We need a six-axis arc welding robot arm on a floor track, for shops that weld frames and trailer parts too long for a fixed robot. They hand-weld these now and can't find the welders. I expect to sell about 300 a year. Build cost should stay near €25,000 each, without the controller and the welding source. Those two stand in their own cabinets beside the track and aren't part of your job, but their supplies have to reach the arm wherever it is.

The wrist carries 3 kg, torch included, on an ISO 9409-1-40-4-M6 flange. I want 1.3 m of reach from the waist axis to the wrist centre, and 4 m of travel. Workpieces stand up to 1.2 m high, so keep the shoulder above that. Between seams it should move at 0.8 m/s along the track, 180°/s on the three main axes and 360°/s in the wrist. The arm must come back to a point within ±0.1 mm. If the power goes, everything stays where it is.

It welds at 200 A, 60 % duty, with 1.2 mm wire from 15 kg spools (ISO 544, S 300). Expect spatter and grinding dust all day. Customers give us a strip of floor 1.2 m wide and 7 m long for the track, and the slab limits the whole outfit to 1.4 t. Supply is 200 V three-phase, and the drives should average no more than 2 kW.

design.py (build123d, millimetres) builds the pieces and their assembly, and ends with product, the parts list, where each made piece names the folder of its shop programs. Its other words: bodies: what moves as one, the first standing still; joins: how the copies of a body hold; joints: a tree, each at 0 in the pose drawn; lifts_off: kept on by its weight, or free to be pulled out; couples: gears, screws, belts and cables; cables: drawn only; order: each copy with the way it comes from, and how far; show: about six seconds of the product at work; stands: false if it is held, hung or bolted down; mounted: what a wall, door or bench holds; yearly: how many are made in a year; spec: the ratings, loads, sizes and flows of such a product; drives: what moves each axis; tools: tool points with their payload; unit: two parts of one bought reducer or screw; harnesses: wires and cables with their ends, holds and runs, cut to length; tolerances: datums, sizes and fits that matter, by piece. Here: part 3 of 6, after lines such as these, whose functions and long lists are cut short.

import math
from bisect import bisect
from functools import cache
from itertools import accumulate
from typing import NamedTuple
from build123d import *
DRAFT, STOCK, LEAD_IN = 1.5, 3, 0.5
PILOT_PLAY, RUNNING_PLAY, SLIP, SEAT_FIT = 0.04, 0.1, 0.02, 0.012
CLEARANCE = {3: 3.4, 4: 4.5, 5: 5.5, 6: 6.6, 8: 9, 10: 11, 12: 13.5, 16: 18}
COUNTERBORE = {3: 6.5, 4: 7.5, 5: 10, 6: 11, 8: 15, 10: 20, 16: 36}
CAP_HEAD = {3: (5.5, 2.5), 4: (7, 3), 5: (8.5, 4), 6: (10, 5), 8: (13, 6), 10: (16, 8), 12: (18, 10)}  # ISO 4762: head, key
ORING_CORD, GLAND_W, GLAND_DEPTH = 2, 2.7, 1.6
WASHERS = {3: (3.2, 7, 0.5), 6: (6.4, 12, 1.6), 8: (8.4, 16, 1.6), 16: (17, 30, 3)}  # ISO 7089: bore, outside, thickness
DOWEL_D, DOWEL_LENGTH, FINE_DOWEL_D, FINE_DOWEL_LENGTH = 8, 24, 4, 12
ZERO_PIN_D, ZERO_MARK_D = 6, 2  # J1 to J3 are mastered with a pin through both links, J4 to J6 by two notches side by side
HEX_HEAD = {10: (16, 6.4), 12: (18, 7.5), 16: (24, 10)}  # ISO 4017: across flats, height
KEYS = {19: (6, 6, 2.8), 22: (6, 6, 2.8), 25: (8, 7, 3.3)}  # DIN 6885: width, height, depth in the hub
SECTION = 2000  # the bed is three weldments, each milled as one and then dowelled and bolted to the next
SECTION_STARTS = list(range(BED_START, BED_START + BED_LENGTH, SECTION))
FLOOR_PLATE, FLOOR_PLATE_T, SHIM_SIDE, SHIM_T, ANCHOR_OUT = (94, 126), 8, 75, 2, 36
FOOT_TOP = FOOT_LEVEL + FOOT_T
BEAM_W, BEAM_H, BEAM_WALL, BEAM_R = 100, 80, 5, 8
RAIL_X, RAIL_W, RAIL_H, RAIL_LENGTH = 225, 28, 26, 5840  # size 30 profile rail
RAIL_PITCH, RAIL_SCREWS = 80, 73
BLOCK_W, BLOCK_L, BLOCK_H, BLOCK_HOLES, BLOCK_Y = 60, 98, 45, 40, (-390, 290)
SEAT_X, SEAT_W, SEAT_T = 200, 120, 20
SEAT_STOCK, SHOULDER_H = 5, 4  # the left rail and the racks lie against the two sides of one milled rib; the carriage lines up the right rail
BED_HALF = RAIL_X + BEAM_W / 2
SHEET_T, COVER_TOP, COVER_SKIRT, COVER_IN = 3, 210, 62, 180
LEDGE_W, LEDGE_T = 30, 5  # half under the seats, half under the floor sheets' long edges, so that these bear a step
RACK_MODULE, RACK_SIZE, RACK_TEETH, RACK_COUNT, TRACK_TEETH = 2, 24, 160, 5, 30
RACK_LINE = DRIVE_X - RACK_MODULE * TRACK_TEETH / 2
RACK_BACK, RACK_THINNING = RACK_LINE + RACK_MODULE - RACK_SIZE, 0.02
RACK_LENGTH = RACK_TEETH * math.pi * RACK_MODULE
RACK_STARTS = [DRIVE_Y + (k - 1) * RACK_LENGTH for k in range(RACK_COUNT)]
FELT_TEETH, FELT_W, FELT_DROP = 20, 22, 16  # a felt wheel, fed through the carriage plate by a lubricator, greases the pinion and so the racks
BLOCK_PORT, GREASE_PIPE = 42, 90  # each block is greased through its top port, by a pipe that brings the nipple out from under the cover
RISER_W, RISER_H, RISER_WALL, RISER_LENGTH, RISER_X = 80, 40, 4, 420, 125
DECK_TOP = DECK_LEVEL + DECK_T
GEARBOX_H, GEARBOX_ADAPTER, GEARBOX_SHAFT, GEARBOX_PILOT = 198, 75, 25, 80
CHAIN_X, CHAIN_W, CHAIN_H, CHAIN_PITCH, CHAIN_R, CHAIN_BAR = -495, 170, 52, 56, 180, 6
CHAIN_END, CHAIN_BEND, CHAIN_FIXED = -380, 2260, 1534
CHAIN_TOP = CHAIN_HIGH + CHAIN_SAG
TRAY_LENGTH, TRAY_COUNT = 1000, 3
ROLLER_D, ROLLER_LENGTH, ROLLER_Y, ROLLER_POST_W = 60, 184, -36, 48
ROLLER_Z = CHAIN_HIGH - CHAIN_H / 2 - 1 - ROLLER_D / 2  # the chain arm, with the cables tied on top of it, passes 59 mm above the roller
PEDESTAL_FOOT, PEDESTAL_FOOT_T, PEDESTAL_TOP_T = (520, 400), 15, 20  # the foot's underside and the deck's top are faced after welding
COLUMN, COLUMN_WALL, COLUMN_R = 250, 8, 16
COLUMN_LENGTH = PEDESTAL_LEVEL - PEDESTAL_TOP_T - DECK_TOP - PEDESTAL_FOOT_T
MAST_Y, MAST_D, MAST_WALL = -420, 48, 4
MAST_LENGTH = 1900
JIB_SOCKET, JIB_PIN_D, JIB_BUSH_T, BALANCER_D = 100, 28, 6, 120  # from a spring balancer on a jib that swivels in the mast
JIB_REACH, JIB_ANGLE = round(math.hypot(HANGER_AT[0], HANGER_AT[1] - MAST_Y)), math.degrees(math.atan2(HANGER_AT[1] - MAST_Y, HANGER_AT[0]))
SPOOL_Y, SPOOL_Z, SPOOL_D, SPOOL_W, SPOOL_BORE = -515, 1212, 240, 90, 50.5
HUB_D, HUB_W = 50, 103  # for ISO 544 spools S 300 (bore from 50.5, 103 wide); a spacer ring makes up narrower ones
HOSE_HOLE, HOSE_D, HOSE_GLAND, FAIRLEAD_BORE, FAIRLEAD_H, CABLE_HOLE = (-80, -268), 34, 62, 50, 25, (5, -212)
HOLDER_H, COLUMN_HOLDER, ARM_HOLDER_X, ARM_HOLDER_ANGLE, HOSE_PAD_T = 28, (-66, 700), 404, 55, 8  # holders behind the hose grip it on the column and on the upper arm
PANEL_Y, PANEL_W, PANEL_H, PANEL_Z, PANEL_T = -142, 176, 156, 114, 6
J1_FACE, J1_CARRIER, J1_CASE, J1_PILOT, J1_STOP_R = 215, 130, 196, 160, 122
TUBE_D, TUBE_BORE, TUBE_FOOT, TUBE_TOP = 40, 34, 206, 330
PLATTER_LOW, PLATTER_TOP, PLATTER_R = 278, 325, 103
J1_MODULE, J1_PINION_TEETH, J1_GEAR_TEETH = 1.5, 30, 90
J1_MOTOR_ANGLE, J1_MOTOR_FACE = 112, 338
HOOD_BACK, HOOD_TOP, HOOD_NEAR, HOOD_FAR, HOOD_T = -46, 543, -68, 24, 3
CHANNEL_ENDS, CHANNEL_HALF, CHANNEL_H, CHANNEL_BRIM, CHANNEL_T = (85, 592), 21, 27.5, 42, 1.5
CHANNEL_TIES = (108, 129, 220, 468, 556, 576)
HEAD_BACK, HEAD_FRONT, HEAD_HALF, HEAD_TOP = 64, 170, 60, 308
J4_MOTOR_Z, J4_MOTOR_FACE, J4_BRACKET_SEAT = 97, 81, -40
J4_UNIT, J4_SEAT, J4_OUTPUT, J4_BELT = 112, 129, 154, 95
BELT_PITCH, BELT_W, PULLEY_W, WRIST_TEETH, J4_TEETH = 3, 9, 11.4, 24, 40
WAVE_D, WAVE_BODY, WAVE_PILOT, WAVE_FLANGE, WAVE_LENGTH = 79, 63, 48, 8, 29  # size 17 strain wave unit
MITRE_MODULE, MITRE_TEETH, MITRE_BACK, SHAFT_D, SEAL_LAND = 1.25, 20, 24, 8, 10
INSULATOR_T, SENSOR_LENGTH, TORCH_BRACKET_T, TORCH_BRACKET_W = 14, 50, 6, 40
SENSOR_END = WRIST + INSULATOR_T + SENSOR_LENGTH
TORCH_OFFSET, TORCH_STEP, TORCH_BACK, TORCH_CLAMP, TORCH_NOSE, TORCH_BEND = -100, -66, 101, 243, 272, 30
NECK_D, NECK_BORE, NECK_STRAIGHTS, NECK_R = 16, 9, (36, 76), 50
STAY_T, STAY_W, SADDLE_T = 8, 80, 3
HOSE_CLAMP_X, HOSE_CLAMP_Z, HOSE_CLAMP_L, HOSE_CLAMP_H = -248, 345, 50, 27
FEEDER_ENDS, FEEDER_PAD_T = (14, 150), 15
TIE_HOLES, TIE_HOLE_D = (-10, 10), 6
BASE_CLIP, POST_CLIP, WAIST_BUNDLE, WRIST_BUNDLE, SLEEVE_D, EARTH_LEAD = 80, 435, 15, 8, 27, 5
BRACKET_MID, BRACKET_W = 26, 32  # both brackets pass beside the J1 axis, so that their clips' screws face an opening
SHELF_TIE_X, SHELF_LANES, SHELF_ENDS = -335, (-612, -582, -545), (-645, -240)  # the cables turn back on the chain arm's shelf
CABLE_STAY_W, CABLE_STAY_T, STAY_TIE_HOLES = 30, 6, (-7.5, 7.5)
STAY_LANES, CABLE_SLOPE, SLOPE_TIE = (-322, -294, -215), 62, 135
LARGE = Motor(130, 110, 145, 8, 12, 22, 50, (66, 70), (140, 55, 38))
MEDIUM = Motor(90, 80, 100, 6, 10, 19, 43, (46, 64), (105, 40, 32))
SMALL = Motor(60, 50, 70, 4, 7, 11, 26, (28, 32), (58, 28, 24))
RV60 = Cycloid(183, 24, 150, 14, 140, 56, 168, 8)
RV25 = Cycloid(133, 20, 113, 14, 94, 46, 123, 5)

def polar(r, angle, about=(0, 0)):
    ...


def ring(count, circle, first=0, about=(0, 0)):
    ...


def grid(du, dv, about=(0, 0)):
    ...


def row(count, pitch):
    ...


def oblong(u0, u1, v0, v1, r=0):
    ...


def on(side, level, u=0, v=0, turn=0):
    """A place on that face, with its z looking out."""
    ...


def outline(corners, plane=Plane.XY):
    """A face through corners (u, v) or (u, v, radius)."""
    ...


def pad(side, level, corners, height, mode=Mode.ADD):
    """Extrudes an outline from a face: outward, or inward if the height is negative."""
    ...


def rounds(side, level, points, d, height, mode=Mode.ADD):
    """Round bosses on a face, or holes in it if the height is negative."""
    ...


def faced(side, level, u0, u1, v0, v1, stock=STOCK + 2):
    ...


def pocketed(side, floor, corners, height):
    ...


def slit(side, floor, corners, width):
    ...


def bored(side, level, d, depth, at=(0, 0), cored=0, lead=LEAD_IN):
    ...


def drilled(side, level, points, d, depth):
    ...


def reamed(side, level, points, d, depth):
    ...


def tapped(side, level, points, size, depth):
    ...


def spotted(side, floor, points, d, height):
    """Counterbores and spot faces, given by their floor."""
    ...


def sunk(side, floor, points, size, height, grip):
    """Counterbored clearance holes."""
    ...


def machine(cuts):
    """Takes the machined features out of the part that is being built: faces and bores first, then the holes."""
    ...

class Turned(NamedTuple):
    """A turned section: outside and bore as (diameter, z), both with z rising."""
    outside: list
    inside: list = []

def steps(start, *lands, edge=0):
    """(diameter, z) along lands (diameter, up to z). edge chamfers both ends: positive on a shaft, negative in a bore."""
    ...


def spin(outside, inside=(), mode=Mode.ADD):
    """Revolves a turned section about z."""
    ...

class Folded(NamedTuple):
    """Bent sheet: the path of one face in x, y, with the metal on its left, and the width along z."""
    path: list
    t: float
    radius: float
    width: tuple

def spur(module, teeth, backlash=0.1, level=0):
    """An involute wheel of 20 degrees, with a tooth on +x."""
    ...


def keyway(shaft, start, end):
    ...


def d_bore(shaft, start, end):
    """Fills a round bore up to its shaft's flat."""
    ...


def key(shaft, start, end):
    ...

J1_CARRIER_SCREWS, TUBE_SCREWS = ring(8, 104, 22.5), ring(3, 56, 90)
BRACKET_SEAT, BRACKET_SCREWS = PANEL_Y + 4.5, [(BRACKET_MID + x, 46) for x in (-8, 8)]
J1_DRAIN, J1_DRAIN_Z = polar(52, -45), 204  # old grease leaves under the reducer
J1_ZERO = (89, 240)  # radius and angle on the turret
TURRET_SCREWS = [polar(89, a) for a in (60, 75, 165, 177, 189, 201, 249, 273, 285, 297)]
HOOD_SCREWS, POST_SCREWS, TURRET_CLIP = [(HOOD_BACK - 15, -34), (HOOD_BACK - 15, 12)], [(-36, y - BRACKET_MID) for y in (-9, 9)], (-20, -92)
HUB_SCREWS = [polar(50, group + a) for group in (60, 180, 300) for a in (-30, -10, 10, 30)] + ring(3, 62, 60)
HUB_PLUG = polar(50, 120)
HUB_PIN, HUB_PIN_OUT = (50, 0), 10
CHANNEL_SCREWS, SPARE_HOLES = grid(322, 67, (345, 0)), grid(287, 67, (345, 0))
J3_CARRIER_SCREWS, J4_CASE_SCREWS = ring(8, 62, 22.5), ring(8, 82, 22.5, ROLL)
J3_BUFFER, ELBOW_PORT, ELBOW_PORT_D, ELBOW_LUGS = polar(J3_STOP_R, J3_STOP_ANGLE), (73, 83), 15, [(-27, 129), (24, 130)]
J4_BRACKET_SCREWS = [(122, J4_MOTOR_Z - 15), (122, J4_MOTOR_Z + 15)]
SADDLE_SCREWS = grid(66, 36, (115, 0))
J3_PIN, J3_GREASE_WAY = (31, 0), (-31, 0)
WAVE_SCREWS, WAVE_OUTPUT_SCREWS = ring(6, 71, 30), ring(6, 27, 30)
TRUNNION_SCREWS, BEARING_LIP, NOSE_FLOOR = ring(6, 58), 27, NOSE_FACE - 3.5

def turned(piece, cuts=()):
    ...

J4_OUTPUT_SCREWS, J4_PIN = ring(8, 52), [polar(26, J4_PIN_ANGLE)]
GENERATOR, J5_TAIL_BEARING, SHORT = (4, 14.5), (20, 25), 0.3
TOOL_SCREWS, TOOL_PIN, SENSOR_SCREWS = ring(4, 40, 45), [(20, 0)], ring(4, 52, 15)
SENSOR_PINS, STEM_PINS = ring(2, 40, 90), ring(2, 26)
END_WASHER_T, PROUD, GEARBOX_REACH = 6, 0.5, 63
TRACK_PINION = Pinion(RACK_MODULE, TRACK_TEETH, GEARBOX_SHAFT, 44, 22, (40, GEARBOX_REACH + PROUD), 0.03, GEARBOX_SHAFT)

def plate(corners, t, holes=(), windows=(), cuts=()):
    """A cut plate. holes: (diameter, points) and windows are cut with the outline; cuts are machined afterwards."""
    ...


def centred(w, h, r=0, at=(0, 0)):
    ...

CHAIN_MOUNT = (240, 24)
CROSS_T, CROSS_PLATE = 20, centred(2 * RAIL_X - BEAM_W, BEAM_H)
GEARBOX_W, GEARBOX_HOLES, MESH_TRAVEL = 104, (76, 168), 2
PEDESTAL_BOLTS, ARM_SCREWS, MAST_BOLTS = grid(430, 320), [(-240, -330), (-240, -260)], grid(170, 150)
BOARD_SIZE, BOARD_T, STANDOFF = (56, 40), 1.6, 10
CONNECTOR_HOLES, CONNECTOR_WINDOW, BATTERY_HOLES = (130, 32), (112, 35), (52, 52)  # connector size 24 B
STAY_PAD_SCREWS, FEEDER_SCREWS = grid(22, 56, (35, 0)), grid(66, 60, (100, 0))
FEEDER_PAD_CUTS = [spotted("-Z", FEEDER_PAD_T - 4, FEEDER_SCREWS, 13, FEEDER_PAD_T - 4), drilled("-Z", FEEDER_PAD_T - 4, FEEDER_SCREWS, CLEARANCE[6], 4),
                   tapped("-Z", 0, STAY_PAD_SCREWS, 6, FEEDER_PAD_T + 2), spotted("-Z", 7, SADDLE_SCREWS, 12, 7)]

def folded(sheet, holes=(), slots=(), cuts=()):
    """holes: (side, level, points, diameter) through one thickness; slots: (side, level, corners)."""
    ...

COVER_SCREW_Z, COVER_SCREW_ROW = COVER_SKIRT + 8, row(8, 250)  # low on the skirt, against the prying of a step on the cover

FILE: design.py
CHAIN_SCREWS = grid(120, 26, (CHAIN_X, CHAIN_END - 30))
CHAIN_SHELF = CHAIN_TOP - CHAIN_H / 2
STAY_LEVEL, CONDUIT_X = HEAD_TOP + SADDLE_T, -115
RAIL_COVER = Folded([(COVER_IN, COVER_TOP - SHEET_T), (BED_HALF, COVER_TOP - SHEET_T), (BED_HALF, COVER_SKIRT)], SHEET_T, 4, (1 - SECTION / 2, SECTION / 2 - 1))
CHAIN_TRAY = Folded([(CHAIN_X - 97, 82), (CHAIN_X - 97, FOOT_TOP), (CHAIN_X + 97, FOOT_TOP), (CHAIN_X + 97, 82)], SHEET_T, 4, (0, TRAY_LENGTH))
CHAIN_ARM = Folded([(-215, DECK_TOP), (-300, DECK_TOP), (-300, CHAIN_SHELF - 6), (-590, CHAIN_SHELF - 6)][::-1], 6, 8, (-SHELF_ENDS[1], -SHELF_ENDS[0]))
CHAIN_ARM_NOTCH = (CHAIN_W + 20, SHELF_ENDS[1] - CHAIN_END)  # the chain sags through it
CHAIN_ARM_CUTS = [tapped("+Y", CHAIN_SHELF, [(x, -y) for x, y in CHAIN_SCREWS], 6, CHAIN_ARM.t + 2)]
CABLE_SADDLE = Folded([polar(CABLE_STAY_W, 180 + CABLE_SLOPE), (0, 0), (SLOPE_TIE + 15, 0)], SHEET_T, 4, (-STAY_LANES[1] - 18, -STAY_LANES[0] + 18))
ROLLER_POST = Folded([(ROLLER_LENGTH / 2, ROLLER_Z + 18), (ROLLER_LENGTH / 2, FOOT_TOP), (CHAIN_MOUNT[0] / 2 + 14, FOOT_TOP)], 5, 6, (-ROLLER_POST_W / 2, ROLLER_POST_W / 2))
HOOD = Folded([(HOOD_BACK - 25, PLATTER_TOP), (HOOD_BACK, PLATTER_TOP), (HOOD_BACK, HOOD_TOP - 20), (HOOD_BACK + 20, HOOD_TOP), (62, HOOD_TOP)], HOOD_T, 4, (-HOOD_FAR, -HOOD_NEAR))
CLIP_FACE, CLIP_SCREW, BRACKET_T = WAIST_BUNDLE / 2 + 2, WAIST_BUNDLE / 2 + 8, 4
CLIP_BACK, BRACKET_EDGES = CLIP_FACE + BRACKET_T, (BRACKET_MID - BRACKET_W / 2, BRACKET_MID + BRACKET_W / 2)
HARNESS_POST = Folded([(-44, PLATTER_TOP), (-21, PLATTER_TOP), (-21, POST_CLIP - 60), (CLIP_BACK, POST_CLIP - 20), (CLIP_BACK, POST_CLIP + 8)], BRACKET_T, 4, BRACKET_EDGES)
HARNESS_POST_CUTS = [tapped("-X", CLIP_FACE, [(POST_CLIP, CLIP_SCREW)], 4, 6), drilled("-Y", PLATTER_TOP, [(x, -y) for x, y in POST_SCREWS], CLEARANCE[4], BRACKET_T)]
BASE_BRACKET = Folded([(BRACKET_SEAT, 38), (BRACKET_SEAT, BASE_CLIP - 20), (CLIP_BACK, BASE_CLIP - 20), (CLIP_BACK, BASE_CLIP + 8)], BRACKET_T, 4, BRACKET_EDGES)
BASE_BRACKET_CUTS = [tapped("-X", CLIP_FACE, [(BASE_CLIP, CLIP_SCREW)], 4, 6)]
CHANNEL = Folded([(-CHANNEL_BRIM, 0), (-CHANNEL_HALF, 0), (-CHANNEL_HALF, CHANNEL_H), (CHANNEL_HALF, CHANNEL_H), (CHANNEL_HALF, 0), (CHANNEL_BRIM, 0)], CHANNEL_T, 2, CHANNEL_ENDS)
J4_BRACKET = Folded([(J4_MOTOR_FACE, 32), (J4_MOTOR_FACE, J4_BRACKET_SEAT), (134, J4_BRACKET_SEAT)], 3, 3, (J4_MOTOR_Z - 31, J4_MOTOR_Z + 31))
SADDLE = Folded([(-HEAD_HALF - 2, 274), (-HEAD_HALF - 2, HEAD_TOP), (HEAD_HALF + 2, HEAD_TOP), (HEAD_HALF + 2, 274)], SADDLE_T, 4, (62, 171))
STAY = Folded([(-276, HOSE_CLAMP_Z - STAY_T), (-204, HOSE_CLAMP_Z - STAY_T), (-160, STAY_LEVEL), (171, STAY_LEVEL)], STAY_T, 10, (-STAY_W / 2, STAY_W / 2))

TORCH_BRACKET = Folded([(SENSOR_END, 27), (SENSOR_END, TORCH_STEP - 3), (TORCH_CLAMP + 21, TORCH_STEP - 3)], TORCH_BRACKET_T, 9, (-TORCH_BRACKET_W / 2, TORCH_BRACKET_W / 2))
SADDLE_TIE = (110, 286)
HOSE_CLAMP_SCREWS, TORCH_CLAMP_SCREWS, STEM_SCREWS = [(0, -31), (0, 31)], [(0, -9), (0, 9)], [(0, -11), (0, 11)]
STAY_CUTS = [tapped("+Y", HOSE_CLAMP_Z, [(HOSE_CLAMP_X, y) for _, y in HOSE_CLAMP_SCREWS], 6, STAY_T + 3), drilled("-Y", STAY_LEVEL, SADDLE_SCREWS + STAY_PAD_SCREWS, CLEARANCE[6], STAY_T)]
TORCH_CLAMP_PINS = (4, 16)
TORCH_BRACKET_CUTS = [drilled("-Y", TORCH_STEP - 3, [(TORCH_CLAMP + 10, y) for _, y in TORCH_CLAMP_SCREWS], CLEARANCE[5], TORCH_BRACKET_T),
                      reamed("-Y", TORCH_STEP - 3, [(TORCH_CLAMP + x, 0) for x in TORCH_CLAMP_PINS], FINE_DOWEL_D, TORCH_BRACKET_T + 1),
                      reamed("-X", SENSOR_END, [(z, y) for y, z in STEM_PINS], FINE_DOWEL_D, TORCH_BRACKET_T + 1)]


def make_rail_cover():
    return folded(RAIL_COVER, [("-X", BED_HALF, [(COVER_SCREW_Z, y) for y in COVER_SCREW_ROW], 7)])


def make_chain_tray():
    return folded(CHAIN_TRAY)


def make_chain_arm():
    ties = [(SHELF_TIE_X, -lane + y) for lane in SHELF_LANES for y in TIE_HOLES]
    notch = centred(2 * CHAIN_ARM_NOTCH[0], 2 * CHAIN_ARM_NOTCH[1], at=(CHAIN_ARM.path[0][0], CHAIN_ARM.width[0]))
    holes = [("-Y", DECK_TOP, [(x, -y) for x, y in ARM_SCREWS], CLEARANCE[8]), ("+Y", CHAIN_SHELF, ties, TIE_HOLE_D)]
    return folded(CHAIN_ARM, holes, [("+Y", CHAIN_SHELF, notch)], CHAIN_ARM_CUTS)


def make_cable_saddle():
    return folded(CABLE_SADDLE, [("-Y", 0, [(SLOPE_TIE, y - lane) for lane in STAY_LANES[:2] for y in STAY_TIE_HOLES], TIE_HOLE_D)])


def make_roller_post():
    return folded(ROLLER_POST, [("-Y", FOOT_TOP, grid(*CHAIN_MOUNT)[2:], 7), ("-X", ROLLER_LENGTH / 2, [(ROLLER_Z, 0)], CLEARANCE[8])])


def make_hood():
    return folded(HOOD, [("-Y", PLATTER_TOP, [(x, -y) for x, y in HOOD_SCREWS], CLEARANCE[5])])


def make_harness_post():
    return folded(HARNESS_POST, cuts=HARNESS_POST_CUTS)


def make_base_bracket():
    return folded(BASE_BRACKET, [("+X", BRACKET_SEAT, [(z, x) for x, z in BRACKET_SCREWS], CLEARANCE[4])], cuts=BASE_BRACKET_CUTS)


def make_arm_channel():
    slots = [("-Y", CHANNEL_H, centred(3, 8, 1.4, (z, x))) for x in CHANNEL_TIES for z in TIE_HOLES]
    return folded(CHANNEL, [("-Y", 0, [(z, x) for x, z in CHANNEL_SCREWS + SPARE_HOLES], 7)], slots)


def make_j4_bracket():
    holes = [("-X", J4_MOTOR_FACE, [(0, J4_MOTOR_Z)], SMALL.pilot + 0.2), ("-X", J4_MOTOR_FACE, ring(4, SMALL.circle, 45, (0, J4_MOTOR_Z)), CLEARANCE[4])]
    return folded(J4_BRACKET, holes, [("-Y", J4_BRACKET_SEAT, centred(9, 14, 4.4, at)) for at in J4_BRACKET_SCREWS])


def make_feeder_saddle():
    ties = [(SADDLE_TIE[1] + z, SADDLE_TIE[0]) for z in (-5, 5)]
    return folded(SADDLE, [("-Y", HEAD_TOP, [(y, x) for x, y in SADDLE_SCREWS], CLEARANCE[6]), ("+X", -HEAD_HALF - 2, ties, 4)])


def make_hose_stay():
    return folded(STAY, [("-Y", STAY_LEVEL, [(CONDUIT_X, 18)], 24)], cuts=STAY_CUTS)


def make_torch_bracket():
    return folded(TORCH_BRACKET, [("-X", SENSOR_END, [(z, y) for y, z in STEM_SCREWS], CLEARANCE[6])], cuts=TORCH_BRACKET_CUTS)


# ================================================================ sawn pieces
class Bar(NamedTuple):
    """A length of bar or tube along z, from z = 0."""
    w: float
    h: float
    length: float
    wall: float = 0
    r: float = 0


def sawn(bar, cuts=()):
    with BuildPart() as part:
        pad("+Z", 0, centred(bar.w, bar.h, bar.r), bar.length)
        if bar.wall:
            pad("+Z", 0, centred(bar.w - 2 * bar.wall, bar.h - 2 * bar.wall, bar.r - bar.wall), bar.length, Mode.SUBTRACT)
        machine(cuts)
    return part.part


RAIL_ROW = row(RAIL_SCREWS, RAIL_PITCH)
RACK_ROW, RACK_SCREW_X = [RACK_LENGTH / 2 + y for y in row(8, RACK_LENGTH / 8)], RACK_LINE - 14
RACK_SCREWS_Y = [start + y for start in RACK_STARTS for y in RACK_ROW]
BEAM = Bar(BEAM_W, BEAM_H, SECTION, BEAM_WALL, BEAM_R)
BEAM_CUTS = [tapped("+X", BEAM_W / 2, [(COVER_SCREW_Z - FOOT_TOP - BEAM_H / 2, SECTION / 2 + y) for y in COVER_SCREW_ROW], 6, BEAM_WALL + 2)]
LEDGE = Bar(LEDGE_W, LEDGE_T, (SECTION - 3 * CROSS_T) / 2 - 30)
SEAT = Bar(SEAT_W, SEAT_T + SEAT_STOCK, SECTION)
SEAT_FACE, SEAT_ROW = SEAT.h / 2 - SEAT_T, [SECTION / 2 + y for y in row(SECTION // RAIL_PITCH, RAIL_PITCH)]
RAIL_SEAT_FACES = [faced("-Y", SEAT_FACE, -SEAT_W / 2, SEAT_W / 2, 0, SECTION, SEAT_STOCK)]
RAIL_SEAT_TAPS = [tapped("-Y", SEAT_FACE, [(RAIL_X - SEAT_X, y) for y in SEAT_ROW], 8, SEAT_T + 3)]
RIB_SIDES = (SEAT_X - RAIL_X + RAIL_W / 2, SEAT_X + RACK_BACK)
RACK_SEAT_FACES = [faced("-Y", SEAT_FACE - SHOULDER_H, -SEAT_W / 2, SEAT_W / 2, 0, SECTION, SEAT_STOCK - SHOULDER_H),
                   *(pocketed("-Y", SEAT_FACE, oblong(*across, -15, SECTION + 15, 11), SHOULDER_H) for across in ((-SEAT_W / 2 - 5, RIB_SIDES[0]), (RIB_SIDES[1], SEAT_W / 2 + 5)))]
RACK_SEAT_TAPS = [[tapped("-Y", SEAT_FACE, [(SEAT_X - RAIL_X, y) for y in SEAT_ROW], 8, SEAT_T + 3),
                   tapped("-Y", SEAT_FACE, [(RACK_SCREW_X + SEAT_X, y - start) for y in RACK_SCREWS_Y if 0 < y - start < SECTION], 6, SEAT_T + 2)] for start in SECTION_STARTS]
RISER = Bar(RISER_W, RISER_H, RISER_LENGTH, RISER_WALL, BEAM_R)
PEDESTAL_COLUMN = Bar(COLUMN, COLUMN, COLUMN_LENGTH, COLUMN_WALL, COLUMN_R)
COLUMN_CUTS = [tapped("-Y", -COLUMN / 2, [(COLUMN_HOLDER[0], COLUMN_HOLDER[1] - DECK_TOP - PEDESTAL_FOOT_T)], 8, COLUMN_WALL + 3)]
JIB = Bar(30, 30, JIB_REACH + 50, 3, 4)
JIB_CUTS = [drilled("+Y", JIB.h / 2, [(0, JIB.length - 25)], CLEARANCE[8], JIB.h)]
TORCH_GRIP, TORCH_KEY = 22, 6  # a pin in the clamp keys the torch body
HOSE_CLAMP = Bar(STAY_W, HOSE_CLAMP_H, HOSE_CLAMP_L)
TORCH_COLLAR = Bar(32, 60, 20)
COLLAR_BORE = TORCH_COLLAR.h / 2 - (TORCH_STEP - 3 - TORCH_OFFSET)
FEEDER_PAD_END = FEEDER_ENDS[1] + 14
HOSE_CLAMP_CUTS = [drilled("+Y", HOSE_CLAMP_H / 2, [(y, HOSE_CLAMP_L / 2) for _, y in HOSE_CLAMP_SCREWS], CLEARANCE[6], HOSE_CLAMP_H),
                   bored("+Z", HOSE_CLAMP_L, HOSE_D, HOSE_CLAMP_L / 2 + 1, (0, HOSE_CLAMP_H / 2), lead=3), bored("-Z", 0, HOSE_D, HOSE_CLAMP_L / 2 - 1, (0, HOSE_CLAMP_H / 2), lead=3)]
TORCH_COLLAR_CUTS = [
    bored("+Z", TORCH_COLLAR.length, TORCH_GRIP, TORCH_COLLAR.length + 0.5, (0, COLLAR_BORE)),
    tapped("+Y", TORCH_COLLAR.h / 2, [(y, 10) for _, y in TORCH_CLAMP_SCREWS], 5, 12),
    reamed("+Y", TORCH_COLLAR.h / 2, [(0, z) for z in TORCH_CLAMP_PINS], FINE_DOWEL_D, FINE_DOWEL_LENGTH / 2 + 0.5),
    drilled("+X", TORCH_COLLAR.w / 2, [(-21, 10)], CLEARANCE[5], TORCH_COLLAR.w / 2 - 1),
    reamed("+X", TORCH_COLLAR.w / 2, [(COLLAR_BORE, TORCH_KEY)], FINE_DOWEL_D, 7),
    tapped("-X", -TORCH_COLLAR.w / 2, [(-21, 10)], 5, TORCH_COLLAR.w / 2 + 1),
    slit("+X", -1, oblong(-TORCH_COLLAR.h / 2, COLLAR_BORE - TORCH_GRIP / 2 + 1, 0, TORCH_COLLAR.length), 2),
]


def make_bed_beam():
    return sawn(BEAM, BEAM_CUTS)


def make_floor_ledge():
    return sawn(LEDGE)


def make_rail_seat():
    return sawn(SEAT, RAIL_SEAT_FACES + RAIL_SEAT_TAPS)


def make_near_rack_seat():
    return sawn(SEAT, RACK_SEAT_FACES + RACK_SEAT_TAPS[0])


def make_middle_rack_seat():
    return sawn(SEAT, RACK_SEAT_FACES + RACK_SEAT_TAPS[1])


def make_far_rack_seat():
    return sawn(SEAT, RACK_SEAT_FACES + RACK_SEAT_TAPS[2])


def make_carriage_riser():
    return sawn(RISER)


def make_pedestal_column():
    return sawn(PEDESTAL_COLUMN, COLUMN_CUTS)


def make_jib():
    return sawn(JIB, JIB_CUTS)


def make_hose_clamp():
    return sawn(HOSE_CLAMP, HOSE_CLAMP_CUTS)


def make_torch_clamp():
    return sawn(TORCH_COLLAR, TORCH_COLLAR_CUTS)


def make_feeder_pad():
    return plate(oblong(FEEDER_ENDS[0], FEEDER_PAD_END, -STAY_W / 2, STAY_W / 2), FEEDER_PAD_T, cuts=FEEDER_PAD_CUTS)


def make_mast():
    return turned(Turned(steps(0, (MAST_D, MAST_LENGTH)), steps(0, (MAST_D - 2 * MAST_WALL, MAST_LENGTH))))


# ================================================================ bought: motors (z = 0 is the flange's face, the shaft points to +z)
def octagon(m, shrink=0):
    """The motor's body, with its corners cut back to let the flange screws pass."""
    half = m.side / 2 - shrink
    flat_end = (m.circle / 2 - CAP_HEAD[m.screw][0] / 2 - 1 - shrink) * math.sqrt(2) - half
    return [(half, flat_end), (flat_end, half), (-flat_end, half), (-half, flat_end), (-half, -flat_end), (-flat_end, -half), (flat_end, -half), (half, -flat_end)]


def sockets(m):
    """Where the power socket and the encoder socket open, on the motor's +x side."""
    stator, brake, cap = m.lengths
    if m.side > 60:
        return (m.side / 2 + 24, 0, -stator - brake / 2), (m.side * 0.3 + 12, 0, -stator - brake - cap + 11)
    return (m.side / 2 + 6, 3, -stator - brake / 2), (m.side / 2 + 4, 3, -stator - brake - cap / 2)


@cache
def make_motor_stator(m):
    length, (rotor, stack) = m.lengths[0], m.rotor
    with BuildPart() as part:
        pad("-Z", 0, centred(m.side, m.side, m.side / 14), m.flange)
        pad("-Z", 0, octagon(m), length)
        spin(steps(-1, (m.pilot - PILOT_PLAY, 5 if m.side > 60 else 2.5), edge=LEAD_IN))
        spin(steps(-length, (m.shaft + 2.1, -(length + stack) / 2 - 0.2), (rotor + 1, (stack - length) / 2 + 0.2), (m.shaft + 4.1, 2.5), (m.shaft + 20, 6)), mode=Mode.SUBTRACT)
        rounds("+Z", 0, ring(4, m.circle, 45), m.screw if m is SMALL else CLEARANCE[m.screw], -m.flange)
    return part.part


@cache
def make_motor_brake(m):
    stator, brake, _ = m.lengths
    x, _, z = sockets(m)[0]
    with BuildPart() as part:
        pad("-Z", -stator, octagon(m, 0.5), brake)
        rounds("+Z", -stator, [(0, 0)], m.shaft + 2.1, -brake)
        if m.side > 60:
            pad("+X", m.side / 2 - 1, centred(32, 32, 4, (0, z)), 12)
            rounds("+X", m.side / 2, [(0, z)], 21, x - m.side / 2)
        else:
            pad("+X", m.side / 2 - 1, centred(10, 15, 1, (-2, z)), 12)
    return part.part


@cache
def make_motor_encoder(m):
    start, cap = -sum(m.lengths[:2]), m.lengths[2]
    x, _, z = sockets(m)[1]
    with BuildPart() as part:
        if m.side > 60:
            loft([outline(octagon(m, inset), Plane.XY.offset(start - depth)) for inset, depth in ((0, 0), (1, 9), (m.side * 0.18, 13), (m.side * 0.21, cap))], ruled=True)
            rounds("+X", m.side / 4, [(0, z)], 15, x - m.side / 4)
        else:
            pad("-Z", start, octagon(m), cap)
            pad("+X", m.side / 2 - 1, centred(10, 14, 1, (-2, z)), 9)
        rounds("+Z", start, [(0, 0)], m.shaft + 2.4, -7)
    return part.part


@cache
def make_motor_rotor(m):
    length, (rotor, stack) = m.lengths[0], m.rotor
    end = m.shaft + SEAT_FIT if m.shaft in KEYS else m.shaft - SLIP  # keyed shafts are k6
    with BuildPart() as part:
        spin(steps(-sum(m.lengths[:2]) - 6, (m.shaft + 2, -(length + stack) / 2), (rotor, (stack - length) / 2), (m.shaft + 4, 3), (end, m.reach), edge=LEAD_IN))
        if m.shaft in KEYS:
            key(m.shaft, 8, m.reach - 3)
            machine(shaft_end(m.reach))
        else:
            pad("+Z", 6, oblong(m.shaft / 2 - 0.5, m.shaft, -5, 5), m.reach, Mode.SUBTRACT)
    return part.part


def shaft_end(level):
    return [tapped("+Z", level, [(0, 0)], 5, 14)]


# ================================================================ bought: reducers
def groove(pilot, z):
    """The O-ring's groove in a pilot."""
    low, high = z - GLAND_W / 2, z + GLAND_W / 2
    spin(steps(low, (pilot + 2, high)), steps(low, (pilot - 2 * GLAND_DEPTH, high)), Mode.SUBTRACT)


def make_cycloid_case(r, zero):
    bore = r.body - 16 + RUNNING_PLAY
    with BuildPart() as part:
        spin(steps(-r.back, (r.pilot - PILOT_PLAY, 0), (r.outside, r.flange), (r.body, r.length - 7), edge=0.8), steps(-r.back, (bore, 0), (bore + 8, r.flange), (bore, r.length - 7)))
        groove(r.pilot, -r.back / 2)
        rounds("+Z", r.flange, ring(12, r.circle, 15), CLEARANCE[r.screw], -r.flange)
        rounds("+Z", r.flange, [zero], CLEARANCE[ZERO_PIN_D], -r.flange)
    return part.part


# Each carrier has a dowel's hole and a bore for the grease.
RV60_TAPS = [tapped("+Z", RV60.length, HUB_SCREWS, 8, 18), drilled("+Z", RV60.length, [HUB_PLUG], 8, RV60.length + RV60.back),
             reamed("+Z", RV60.length, [HUB_PIN], DOWEL_D, DOWEL_LENGTH - HUB_PIN_OUT)]
RV25_TAPS = [tapped("+Z", RV25.length, J3_CARRIER_SCREWS, 8, 19), drilled("+Z", RV25.length, [J3_GREASE_WAY], 7, RV25.length + RV25.back),
             reamed("+Z", RV25.length, [J3_PIN], DOWEL_D, DOWEL_LENGTH / 2)]


def make_cycloid_carrier(r, motor, taps):
    d = r.body - 16 - PILOT_PLAY
    return turned(Turned(steps(1 - r.back, (d, 0.1), (d + 8, r.flange - 0.1), (d, r.length), edge=0.8), steps(1 - r.back, (motor.shaft + 13, r.length))), taps)


def make_cycloid_input(m, length):
    with BuildPart() as part:
        spin(steps(3, (m.shaft + 12, length), edge=0.8), steps(3, (m.shaft + SLIP, m.reach + 1), (CLEARANCE[5], m.reach + 20), (10, length)))
        keyway(m.shaft, 3, m.reach + 1)
    return part.part


J1_TOP = PLATTER_LOW - J1_FACE
J1_CASE_TAPS = [tapped("+Z", J1_TOP, TURRET_SCREWS, 8, 19), drilled("+Z", J1_TOP, [polar(*J1_ZERO)], CLEARANCE[ZERO_PIN_D], J1_TOP)]
J1_CARRIER_TAPS = [tapped("-Z", 0, J1_CARRIER_SCREWS, 10, 22), drilled("-Z", 0, [J1_DRAIN], 8, 68)]


def make_j1_reducer_case():
    bore = J1_CARRIER + RUNNING_PLAY
    with BuildPart() as part:
        spin(steps(7, (J1_CASE, J1_TOP), (J1_PILOT - PILOT_PLAY, J1_TOP + 6.5), edge=0.8), steps(7, (bore, 16), (bore + 30, 54), (bore, J1_TOP + 6.5)))
        groove(J1_PILOT, J1_TOP + 3)
        machine(J1_CASE_TAPS)
    return part.part


def make_j1_reducer_carrier():
    d = J1_CARRIER - PILOT_PLAY
    return turned(Turned(steps(0, (d, 16.1), (d + 30, 53.9), (d, 68), edge=0.8), steps(0, (TUBE_D + 4, 40), (66, 46.1), (60 + RUNNING_PLAY, 68))), J1_CARRIER_TAPS)


def make_j1_centre_gear():
    low = J1_MOTOR_FACE - J1_FACE - MEDIUM.reach + 1
    with BuildPart() as part:
        extrude(spur(J1_MODULE, J1_GEAR_TEETH, level=low), 14, dir=(0, 0, 1))
        spin(steps(40.1, (65, 46), (60, low)))
        rounds("+Z", low + 14, [(0, 0)], TUBE_D + 4, -low)
    return part.part


J4_OUTPUT_TAPS = [tapped("+Z", J4_OUTPUT, J4_OUTPUT_SCREWS, 4, 10), reamed("+Z", J4_OUTPUT, J4_PIN, FINE_DOWEL_D, FINE_DOWEL_LENGTH / 2 + 1)]


def make_j4_reducer_case():
    section = Turned(steps(J4_UNIT, (90 - PILOT_PLAY, J4_SEAT), edge=LEAD_IN), steps(J4_UNIT, (30.1, J4_UNIT + 5), (68.1, J4_SEAT - 3), (62.1, J4_SEAT)))
    return turned(section, [drilled("-Z", J4_UNIT, ring(8, 82, 22.5), CLEARANCE[4], J4_SEAT - J4_UNIT)])


def make_j4_reducer_output():
    start = J4_UNIT + 5.1
    return turned(Turned(steps(start, (68, J4_SEAT - 3.1), (62, J4_SEAT + 0.5), (70, J4_OUTPUT - 4), (64 - PILOT_PLAY, J4_OUTPUT), edge=LEAD_IN),
                         steps(start, (50.4, J4_SEAT + 12), (30.1, J4_OUTPUT))), J4_OUTPUT_TAPS)


def make_j4_wave_generator():
    with BuildPart() as part:
        spin(steps(J4_BELT, (27.98, J4_BELT + PULLEY_W), (30, J4_SEAT + 2), (50, J4_SEAT + 11.8), (30, J4_OUTPUT - 1), edge=LEAD_IN), steps(J4_BELT, (21, J4_OUTPUT - 1)))
        pad("+Z", J4_BELT, oblong(13.5, 16, -6, 6), PULLEY_W, Mode.SUBTRACT)
    return part.part


WAVE_TAPS = [tapped("+Z", WAVE_LENGTH, WAVE_OUTPUT_SCREWS, 4, 10.5)]


@cache
def make_wave_case():
    section = Turned(steps(-2.4, (WAVE_PILOT - PILOT_PLAY, 0), (WAVE_D, WAVE_FLANGE), (WAVE_BODY - PILOT_PLAY, WAVE_LENGTH - 2), edge=LEAD_IN),
                     steps(-2.4, (16, 2.6), (13.5, 3.4), (43, 17), (48.1, 23), (38.06, WAVE_LENGTH - 2)))
    return turned(section, [drilled("+Z", WAVE_FLANGE, WAVE_SCREWS, CLEARANCE[4], WAVE_FLANGE), drilled("+Z", WAVE_LENGTH - 2, [(0, 27)], ZERO_MARK_D, 0.5)])


@cache
def make_flexspline():
    return turned(Turned(steps(3.5, (42.6, 17.1), (48, 22.9), (38 - PILOT_PLAY, WAVE_LENGTH)), steps(3.5, (41, 16), (13, WAVE_LENGTH))), WAVE_TAPS)


@cache
def make_wave_generator():
    with BuildPart() as part:
        spin(steps(GENERATOR[0], (40.6, 11), (18, GENERATOR[1])), steps(GENERATOR[0], (SHAFT_D, GENERATOR[1])))
        d_bore(SHAFT_D, GENERATOR[0] + 1, GENERATOR[1])
    return part.part


GEARBOX_TAPS = [tapped("-Z", -GEARBOX_H, ring(4, LARGE.circle, 45), LARGE.screw, 16)]


def make_track_gearbox():
    top = GEARBOX_ADAPTER - GEARBOX_H
    with BuildPart() as part:
        pad("-Z", 0, centred(GEARBOX_W, 196, 12), 12)
        spin(steps(top, (112, 0), (GEARBOX_PILOT - PILOT_PLAY, 16), edge=1))
        spin(steps(top, (80.4, -40), (32.1, 16)), mode=Mode.SUBTRACT)
        for at in grid(*GEARBOX_HOLES):
            pad("-Z", 0, centred(CLEARANCE[8] + MESH_TRAVEL, CLEARANCE[8], 4.4, at), 12, Mode.SUBTRACT)
    return part.part


def make_gearbox_adapter():
    with BuildPart() as part:
        pad("+Z", -GEARBOX_H, centred(LARGE.side, LARGE.side, 9), 20)
        pad("+Z", -GEARBOX_H, centred(100, 100, 20), GEARBOX_ADAPTER)
        spin(steps(-GEARBOX_H, (LARGE.pilot, 6 - GEARBOX_H), (40.1, GEARBOX_ADAPTER - GEARBOX_H)), mode=Mode.SUBTRACT)
        machine(GEARBOX_TAPS)
    return part.part


def make_gearbox_input():
    with BuildPart() as part:
        spin(steps(3, (40, GEARBOX_ADAPTER + 20)))
        rounds("-Z", 3, [(0, 0)], LARGE.shaft + SLIP, -LARGE.reach)
        keyway(LARGE.shaft, 3, LARGE.reach)
    return part.part


def make_gearbox_output():
    top, end = GEARBOX_ADAPTER - GEARBOX_H, GEARBOX_REACH
    with BuildPart() as part:
        spin(steps(top + 0.2, (80, -40.1), (32, TRACK_PINION.start), (GEARBOX_SHAFT + SEAT_FIT, end), edge=LEAD_IN))
        rounds("-Z", top, [(0, 0)], 40.4, -20.2)
        key(GEARBOX_SHAFT, TRACK_PINION.start + 4, end - 3)
        machine(shaft_end(end))
    return part.part


# ================================================================ bought: belts, gears, guides
def pulley_d(teeth):
    return teeth * BELT_PITCH / math.pi - 0.76


def pulley_taps(teeth, bore):
    return [tapped(side, pulley_d(teeth) / 2, [(0, PULLEY_W / 2)], 3, (pulley_d(teeth) - bore) / 2 + 0.5) for side in ("+X", "+Y")]


@cache
def make_pulley(teeth, bore):
    d = pulley_d(teeth)
    with BuildPart() as part:
        spin(steps(0, (d + 3.6, 1), (d, PULLEY_W - 1), (d + 3.6, PULLEY_W)), steps(0, (bore, PULLEY_W), edge=-0.3))
        rounds("+Z", PULLEY_W - 1, ring(teeth, d - 0.6, 180 / teeth), 1.8, 2 - PULLEY_W)
        d_bore(bore, 1, PULLEY_W - 1)
        machine(pulley_taps(teeth, bore))
    return part.part


def make_belt(teeth, centres):
    d = pulley_d(teeth) + 0.04
    with BuildPart() as part:
        with BuildSketch(Plane.XY.offset((PULLEY_W - BELT_W) / 2)), Locations((centres / 2, 0)):
            SlotCenterToCenter(centres, d + 2.6)
            SlotCenterToCenter(centres, d, mode=Mode.SUBTRACT)
        extrude(amount=BELT_W)
    return part.part


MITRE_SET = 19.5
MITRE_TAPS = [tapped("+X", 9, [(0, MITRE_SET)], 3, 8)]


def make_mitre_gear():
    """The cone's apex is at the origin."""
    m, r, s = MITRE_MODULE, MITRE_MODULE * MITRE_TEETH / 2, math.sqrt(0.5)
    flank, root, inner = [(-1.4 * m, 0.92 * m), (-0.5 * m, 0.86 * m), (0, 0.73 * m), (0.5 * m, 0.54 * m), (m, 0.3 * m)], 1.25 * m * s, 0.7
    ends = [outline([(f * u, f * v) for u, v in flank + [(u, -v) for u, v in reversed(flank)]], Plane((f * r, 0, f * r), (s, 0, -s), (s, 0, s))).outer_wire() for f in (inner, 1)]
    tooth = Solid.make_loft(ends, ruled=True)
    with BuildPart() as part:
        front = inner * (r + root)
        spin([(2 * inner * (r - root), front), (2 * (r - root), r + root), *steps(16, (18, MITRE_BACK), (10.4, BEARING_LIP))], steps(front, (SHAFT_D, BEARING_LIP)))
        with PolarLocations(0, MITRE_TEETH):
            add(tooth)
        d_bore(SHAFT_D, 12, MITRE_BACK)
        machine(MITRE_TAPS)
    return part.part


RAIL_SCREW_SEAT = 14


def rail_section(play=0):
    half = [(RAIL_W / 2, 0), (RAIL_W / 2, 10), (RAIL_W / 2 - 4, 14), (RAIL_W / 2 - 4, 17), (RAIL_W / 2, 21), (RAIL_W / 2, RAIL_H + play)]
    return [(x + play, z) for x, z in half] + [(-x - play, z) for x, z in reversed(half)]


def make_rail():
    with BuildPart() as part:
        pad("+Y", -RAIL_LENGTH / 2, rail_section(), RAIL_LENGTH)
        machine(sunk("+Z", RAIL_SCREW_SEAT, [(0, y) for y in RAIL_ROW], 8, RAIL_H - RAIL_SCREW_SEAT, RAIL_SCREW_SEAT))
    return part.part


def make_rail_cap():
    return turned(Turned(steps(-3.5, (COUNTERBORE[8] + 0.04, 0), edge=0.2)))


BLOCK_TAPS = [tapped("+Z", BLOCK_H, grid(BLOCK_HOLES, BLOCK_HOLES), 8, 12), drilled("+Z", BLOCK_H, [(0, BLOCK_PORT)], 3, BLOCK_H - RAIL_H),
              spotted("+Z", BLOCK_H - GLAND_DEPTH, [(0, BLOCK_PORT)], 10, GLAND_DEPTH)]


def make_rail_block():
    with BuildPart() as part:
        pad("+Y", -BLOCK_L / 2, oblong(-BLOCK_W / 2, BLOCK_W / 2, 6, BLOCK_H, 2), BLOCK_L)
        pad("+Y", -BLOCK_L / 2, rail_section(0.05), BLOCK_L, Mode.SUBTRACT)
        machine(BLOCK_TAPS)
    return part.part


def make_rack():
    m, slope = RACK_MODULE, math.tan(math.radians(20))
    pitch, back = math.pi * m, RACK_BACK
    tooth = [(RACK_LINE + h, pitch / 2 + way * (pitch / 4 - RACK_THINNING / 2 - h * slope)) for way, h in ((-1, -1.25 * m), (-1, m), (1, m), (1, -1.25 * m))]
    teeth = [(x, k * pitch + y) for k in range(RACK_TEETH) for x, y in tooth]
    with BuildPart() as part:
        pad("+Z", 0, [(back, 0.1), (teeth[0][0], 0.1), *teeth, (teeth[0][0], RACK_LENGTH - 0.1), (back, RACK_LENGTH - 0.1)], RACK_SIZE)
        rounds("+Z", RACK_SIZE, [(RACK_SCREW_X, y) for y in RACK_ROW], CLEARANCE[6], -RACK_SIZE)
    return part.part


def make_grease_pipe():
    """A banjo on its hollow bolt, and a pipe along x with a nipple at its end."""
    with BuildPart() as part:
        spin(steps(-8, (6, 0), (12, 13), edge=LEAD_IN))
        pad("+Z", 13, ring(6, 4.6), -2, Mode.SUBTRACT)
        rounds("+X", 0, [(0, 8)], 6, GREASE_PIPE - 13)
        add(on("+X", GREASE_PIPE - 13, 0, 8) * make_grease_nipple())
        rounds("+X", GREASE_PIPE - 4, [(0, 8)], 2.5, 4 - GREASE_PIPE)
        rounds("-Z", -8, [(0, 0)], 3, -17.5)
    return part.part

def make_felt_axle():
    """z = 0 is the underside of the carriage plate."""
    end = FELT_DROP + FELT_W + 0.2
    with BuildPart() as part:
        hexagon(17, 0, FELT_DROP - 0.2)
        spin(steps(-8, (8, 0), (12, end), (18, end + 3), edge=LEAD_IN))
        rounds("-Z", -8, [(0, 0)], 3, -end)
        rounds("+Y", 6, [(0, FELT_DROP + FELT_W / 2)], 2, -12)
    return part.part


def make_felt_wheel():
    with BuildPart() as part:
        extrude(spur(RACK_MODULE, FELT_TEETH, level=FELT_DROP), FELT_W, dir=(0, 0, 1))
        rounds("-Z", FELT_DROP, [(0, 0)], 12 + RUNNING_PLAY, -FELT_W)
    return part.part


def make_lubricator():
    with BuildPart() as part:
        hexagon(17, 0, 10)
        spin([(9, -8), (10, -7.5), (10, 0), (14, 0), (14, 24), (52, 32), (52, 118), (46, 124), (22, 124), (22, 126)])
        rounds("-Z", -8, [(0, 0)], 5, -32)
    return part.part


# ================================================================ bought: small parts
@cache
def make_cap_screw(size, length):
    head, socket = CAP_HEAD[size]
    tip = min(0.12 * size, 0.6)
    with BuildPart() as part:
        spin([(size - 2 * tip, -length), (size, tip - length), (size, 0), (head, 0), (head, 0.9 * size), (0.9 * head, size)])
        pad("+Z", size, ring(6, socket / math.cos(math.pi / 6)), -0.55 * size, Mode.SUBTRACT)
    return part.part


@cache
def make_washer_screw(size, length):
    """A cap screw whose washer is put on before the thread is rolled."""
    _, outside, t = WASHERS[size]
    with BuildPart() as part:
        add(make_cap_screw(size, length))
        rounds("-Z", 0, [(0, 0)], outside, t)
    return part.part


def hexagon(flats, start, height):
    corners = flats / math.cos(math.pi / 6)
    pad("+Z", start, ring(6, corners), height)
    spin([(flats, start), (corners + 0.1, start + 0.12 * height), (corners + 0.1, start + 0.88 * height), (flats, start + height)], mode=Mode.INTERSECT)


@cache
def make_hex_bolt(size, length):
    with BuildPart() as part:
        hexagon(HEX_HEAD[size][0], 0, HEX_HEAD[size][1])
        spin([(size - 1.2, -length), (size, 0.6 - length), (size, 0)])
    return part.part


def make_set_screw(length):
    with BuildPart() as part:
        spin([(2.3, -length), (3, 0.36 - length), (3, 0)])
        pad("+Z", 0, ring(6, 1.73), -1.56, Mode.SUBTRACT)
    return part.part


def make_dowel(d, length):
    return turned(Turned(steps(0, (d, length), edge=d / 10)))


def make_diamond_pin():
    """A dowel whose free half is relieved along x, so that it clocks a piece without fighting its pilot or the other pin."""
    waist, tip, half = 1.4, 3.2, FINE_DOWEL_LENGTH / 2
    with BuildPart() as part:
        add(make_dowel(FINE_DOWEL_D, FINE_DOWEL_LENGTH))
        for side in (-1, 1):
            pad("+Z", half, [(0, -tip), (side * waist, 0), (0, tip), (side * tip, tip), (side * tip, -tip)], half, Mode.SUBTRACT)
    return part.part


def make_levelling_shim():
    return plate(centred(SHIM_SIDE, SHIM_SIDE, 5), SHIM_T, windows=[oblong(-SHIM_SIDE, 10.5, -10.5, 10.5, 10)])


def make_floor_anchor():
    """The stud, as far as it stands above the floor."""
    return turned(Turned(steps(-FOOT_TOP, (16, ANCHOR_OUT), edge=1)))


@cache
def make_ring(bore, outside, width):
    return turned(Turned(steps(0, (outside, width)), steps(0, (bore, width))))


@cache
def make_inner_ring(bore, race, width):
    return turned(Turned(steps(0, (race, width / 4 + 0.03), (race + 2, 3 * width / 4 - 0.03), (race, width)), steps(0, (bore, width))))


@cache
def make_outer_ring(race, outside, width):
    return turned(Turned(steps(0, (outside, width)), steps(0, (race + 0.06, width / 4), (race + 2.06, 3 * width / 4), (race + 0.06, width))))


@cache
def make_lip_seal(shaft, outside, width):
    profile = [(1, 0), (1, 1), (0.25, 1), (0, 0.3), (0, 0.15), (0.25, 0.15), (0.4, 0.7), (0.75, 0.7), (0.75, 0)]
    with BuildPart() as part:
        revolve(outline([((shaft + u * (outside - shaft)) / 2, v * width) for u, v in profile], Plane.XZ), Axis.Z)
    return part.part


def make_o_ring(bore, cord=ORING_CORD):
    with BuildPart() as part:
        Torus((bore + cord) / 2, cord / 2)
    return part.part


def make_buffer(d, height, stud, length):
    return turned(Turned(steps(-length, (stud, 0), (d, height), edge=1)))


def make_plug(hole):
    """A thin cup with a barb round its rim."""
    return turned(Turned([(hole - 0.6, -9), *steps(-6, (hole + 0.8, -5.2), (hole, 0), (hole + 6, 1.5))], steps(-9, (hole - 2.4, 0), (0, 1.5))))


def make_port_plug():
    return turned(Turned(steps(-7, (ELBOW_PORT_D, 0), (ELBOW_PORT_D + 5, 1.5), edge=0.6)))


def make_grommet(hole, bore, wall):
    return turned(Turned(steps(-wall - 2, (hole + 3, -wall), (hole, 0), (hole + 8, 3), edge=0.8), steps(-wall - 2, (bore, 3), edge=-1)))


def make_grease_nipple():
    with BuildPart() as part:
        hexagon(8, 0, 4)
        spin([(6, -6), (6, 4), (4.5, 7), (4.5, 8), (6.5, 9.5), (6.5, 11), (4, 13)])
    return part.part


def make_screw_plug(size):
    with BuildPart() as part:
        spin(steps(-8, (size, 0), (1.5 * size, 3), edge=LEAD_IN))
        pad("+Z", 3, ring(6, size / 2 / math.cos(math.pi / 6)), -4, Mode.SUBTRACT)
    return part.part


def make_eye_bolt():
    with BuildPart() as part:
        spin([(8, -13), (8, 0), (20, 0), (20, 3), (12, 8)])
        with Locations(on("+Y", 0, 0, 20)):
            Torus(14, 4)
    return part.part


def make_standoff():
    with BuildPart() as part:
        hexagon(5.5, 0, STANDOFF)
        rounds("-Z", 0, [(0, 0)], 3, PANEL_T)
        rounds("+Z", STANDOFF, [(0, 0)], 3, -7)
    return part.part


def make_air_port():
    with BuildPart() as part:
        hexagon(17, 0, 9)
        spin(steps(-PANEL_T, (6, 0), (13, 22), edge=LEAD_IN))
    return part.part


def make_base_connector():
    with BuildPart() as part:
        pad("+Z", 0, centred(140, 43, 4), 4)
        pad("+Z", 0, centred(120, 43, 5), 26)
        pad("-Z", 0, centred(110, 33, 3), 12)
        rounds("+Z", 4, grid(*CONNECTOR_HOLES), CLEARANCE[4], -4)
    return part.part


CELLS, BATTERY_COVER_SCREWS = grid(17, 17), [(-26, 0), (26, 0)]
BATTERY_TAPS = [tapped("+Z", 7, BATTERY_COVER_SCREWS, 4, 7)]


def make_battery_box():
    with BuildPart() as part:
        pad("+Z", 0, centred(64, 64, 5), 7)
        pad("-Z", 0, centred(40, 40, 4), 46)
        rounds("+Z", 7, CELLS, 14.7, -50.5)
        machine(BATTERY_TAPS + sunk("+Z", 2.5, grid(*BATTERY_HOLES), 4, 4.5, 2.5))
    return part.part


def make_battery_cover():
    return plate(centred(64, 64, 5), 3, [(CLEARANCE[4], BATTERY_COVER_SCREWS)])


def make_cell():
    return turned(Turned(steps(0, (14.5, 49.5), (5.5, 50.5))))


def clip_reach(d):
    return d / 2 + 8


@cache
def make_clip(d):
    """A cushioned P-clip for an M4 screw at the origin: the bundle runs along y."""
    with BuildPart() as part:
        pad("+Z", 0, oblong(-5, clip_reach(d), -4.5, 4.5), 2)
        rounds("+Y", -4.5, [(clip_reach(d), d / 2 + 2)], d + 3.8, 9)
        rounds("+Y", 4.5, [(clip_reach(d), d / 2 + 2)], d, -9)
        rounds("+Z", 2, [(0, 0)], CLEARANCE[4], -2)
    return part.part


# ================================================================ bought: welding gear
HUB_TAPS = [tapped("-Z", 0, [(0, 0)], 16, 26)]
HUB_LAND = 4 + HUB_W + 0.6  # the nut seats on the land's end, clear of the spool


def make_spool_hub():
    return turned(Turned(steps(0, (70, 4), (HUB_D, HUB_LAND), (36, HUB_LAND + 17), (14, HUB_LAND + 22), edge=1)), HUB_TAPS)


def make_spool_nut():
    with BuildPart() as part:
        spin([(58, 0), (58, 4), (50, 4), (46, 18)], steps(0, (36, 18)))
        rounds("+Z", 18, ring(8, 52), 8, -14)
    return part.part


def make_spool():
    with BuildPart() as part:
        spin(steps(0, (SPOOL_D, 5), (110, SPOOL_W - 5), (SPOOL_D, SPOOL_W), edge=1), steps(0, (SPOOL_BORE, SPOOL_W)))
        spin(steps(10, (102, SPOOL_W)), steps(10, (60, SPOOL_W)), Mode.SUBTRACT)
        with BuildSketch(Plane.XY.offset(SPOOL_W)):
            Circle(SPOOL_D / 2 - 5)
            Circle(56, mode=Mode.SUBTRACT)
            with PolarLocations(SPOOL_D / 3, 18):
                Rectangle(SPOOL_D / 3, 2.5, mode=Mode.SUBTRACT)
        extrude(amount=-2.5, mode=Mode.SUBTRACT)
    return part.part


BALANCER_TAPS, BALANCER_MOUTH, HANGER_LUG = [tapped("+Z", 0, [(0, 0)], 8, 18)], -BALANCER_D - 30, HOSE_D / 2 + 16


def make_balancer():
    with BuildPart() as part:
        rounds("+Y", -25, [(0, -15 - BALANCER_D / 2)], BALANCER_D, 50)
        fillet(part.edges().filter_by(GeomType.CIRCLE), 10)
        spin(steps(BALANCER_MOUTH, (16, -BALANCER_D), (26, 0), edge=1))
        machine(BALANCER_TAPS)
    return part.part


def make_hose_holder():
    """A hinged ring on a stud; the hose runs along x."""
    with BuildPart() as part:
        rounds("+X", -9, [(0, HOLDER_H)], HOSE_D + 9, 18)
        fillet(part.edges().filter_by(GeomType.CIRCLE), 1.5)
        spin(steps(-7, (8, 0), (22, 4), (14, 12), edge=LEAD_IN))
        rounds("+X", 9, [(0, HOLDER_H)], HOSE_D + 1, -18)
    return part.part


def make_hose_fairlead():
    wall, seat, lip = PEDESTAL_TOP_T, HOSE_GLAND / 2 + 0.1, HOSE_GLAND / 2 + 6
    section = [(FAIRLEAD_BORE / 2, -wall - 2, 5), (seat, -wall - 2, 0.8), (seat, 0), (lip, 0), (lip, FAIRLEAD_H, 1.5), (FAIRLEAD_BORE / 2, FAIRLEAD_H, 10)]
    with BuildPart() as part:
        revolve(outline(section, Plane.XZ), Axis.Z)
    return part.part


SENSOR_BODY = 32
SENSOR_TAPS = [tapped("+Z", SENSOR_LENGTH, STEM_SCREWS, 6, 12), reamed("+Z", SENSOR_LENGTH, STEM_PINS, FINE_DOWEL_D, FINE_DOWEL_LENGTH / 2),
               reamed("-Z", 0, SENSOR_PINS, FINE_DOWEL_D, FINE_DOWEL_LENGTH / 2 + 1)]


def make_collision_sensor():
    bellows = [(42 if k % 2 else 37, SENSOR_BODY + 2 * k) for k in range(7)]
    with BuildPart() as part:
        spin([(62, 0), (62, SENSOR_BODY - 2), (58, SENSOR_BODY), *bellows, (40, SENSOR_LENGTH - 5), (40, SENSOR_LENGTH)])
        pad("-Y", -28, centred(20, 20, 3, (0, 18)), 14)
        machine(SENSOR_TAPS + sunk("+Z", 22, SENSOR_SCREWS, 4, 14, 22))
    return part.part


COLLET_D, COLLET_START, COLLET_END = 20, TORCH_NOSE - 8, TORCH_NOSE + 4
INDEX_FLAT, INDEX_LENGTH = NECK_D / 2 - 2, 12  # the neck goes into the body one way only
HOLDER_SEAT, TIP_BACK, HOLDER_END, NOZZLE_SEAT = 18, 25, 34, 7  # from the end of the neck's jacket
NECK_START = TORCH_NOSE - 24
NECK_TURN = polar(NECK_R, TORCH_BEND - 90, (NECK_START + NECK_STRAIGHTS[0], NECK_R))
NECK_END = polar(NECK_STRAIGHTS[1], TORCH_BEND, NECK_TURN)
NECK_FRONT = Pos(NECK_END[0], 0, NECK_END[1]) * Rot(0, 90 - TORCH_BEND, 0)


def along_neck(outside, bore, start=0, end=0):
    """A tube on the neck's centre line; start and end are measured on from the neck's own."""
    with BuildPart() as part:
        with BuildLine(Plane.XZ) as path:
            first = Line((NECK_START + start, 0), (NECK_START + NECK_STRAIGHTS[0], 0))
            TangentArc(first @ 1, NECK_TURN, tangent=(1, 0))
            Line(NECK_TURN, polar(end, TORCH_BEND, NECK_END))
        with BuildSketch(Plane.YZ.offset(NECK_START + start)):
            Circle(outside / 2)
            Circle(bore / 2, mode=Mode.SUBTRACT)
        sweep(path=path.line)
    return part.part


def spanner_flats(across, start, end):
    for way in (1, -1):
        pad("+Z", start, oblong(way * across / 2, way * across, -across, across), end - start, Mode.SUBTRACT)


def make_torch_neck():
    with BuildPart() as part:
        add(along_neck(NECK_D, NECK_BORE))
        add(NECK_FRONT * turned(Turned(steps(-1, (13, HOLDER_SEAT)), steps(-1, (10, HOLDER_SEAT)))))
        pad("+X", NECK_START, oblong(-NECK_D, NECK_D, INDEX_FLAT, NECK_D), INDEX_LENGTH + 0.5, Mode.SUBTRACT)
    return part.part


def make_tip_holder():
    with BuildPart() as part:
        spin(steps(HOLDER_SEAT - 9, (10, HOLDER_SEAT), (11, HOLDER_END), edge=0.4), steps(HOLDER_SEAT - 9, (7, TIP_BACK - 1), (6, HOLDER_END)))
        spanner_flats(9, TIP_BACK + 1, HOLDER_END)
        machine([drilled(side, 6, [(0, HOLDER_SEAT + 4)], 2.5, 12) for side in ("+X", "+Y")])
    return part.part


def make_contact_tip():
    with BuildPart() as part:
        spin(steps(TIP_BACK, (6, HOLDER_END), (8, 52)) + [(5, 58)], steps(TIP_BACK, (1.3, 58)))
        spanner_flats(7, HOLDER_END + 2, HOLDER_END + 10)
    return part.part


def make_nozzle_bush():
    return turned(Turned(steps(-8, (20, NOZZLE_SEAT), (16, HOLDER_SEAT), edge=0.4), steps(-8, (NECK_D + 0.05, 0), (13.05, HOLDER_SEAT))))


def make_gas_nozzle():
    return turned(Turned(steps(NOZZLE_SEAT, (19, 52)) + [(17, 62)], steps(NOZZLE_SEAT, (16, HOLDER_SEAT + 2), (15, 62))))
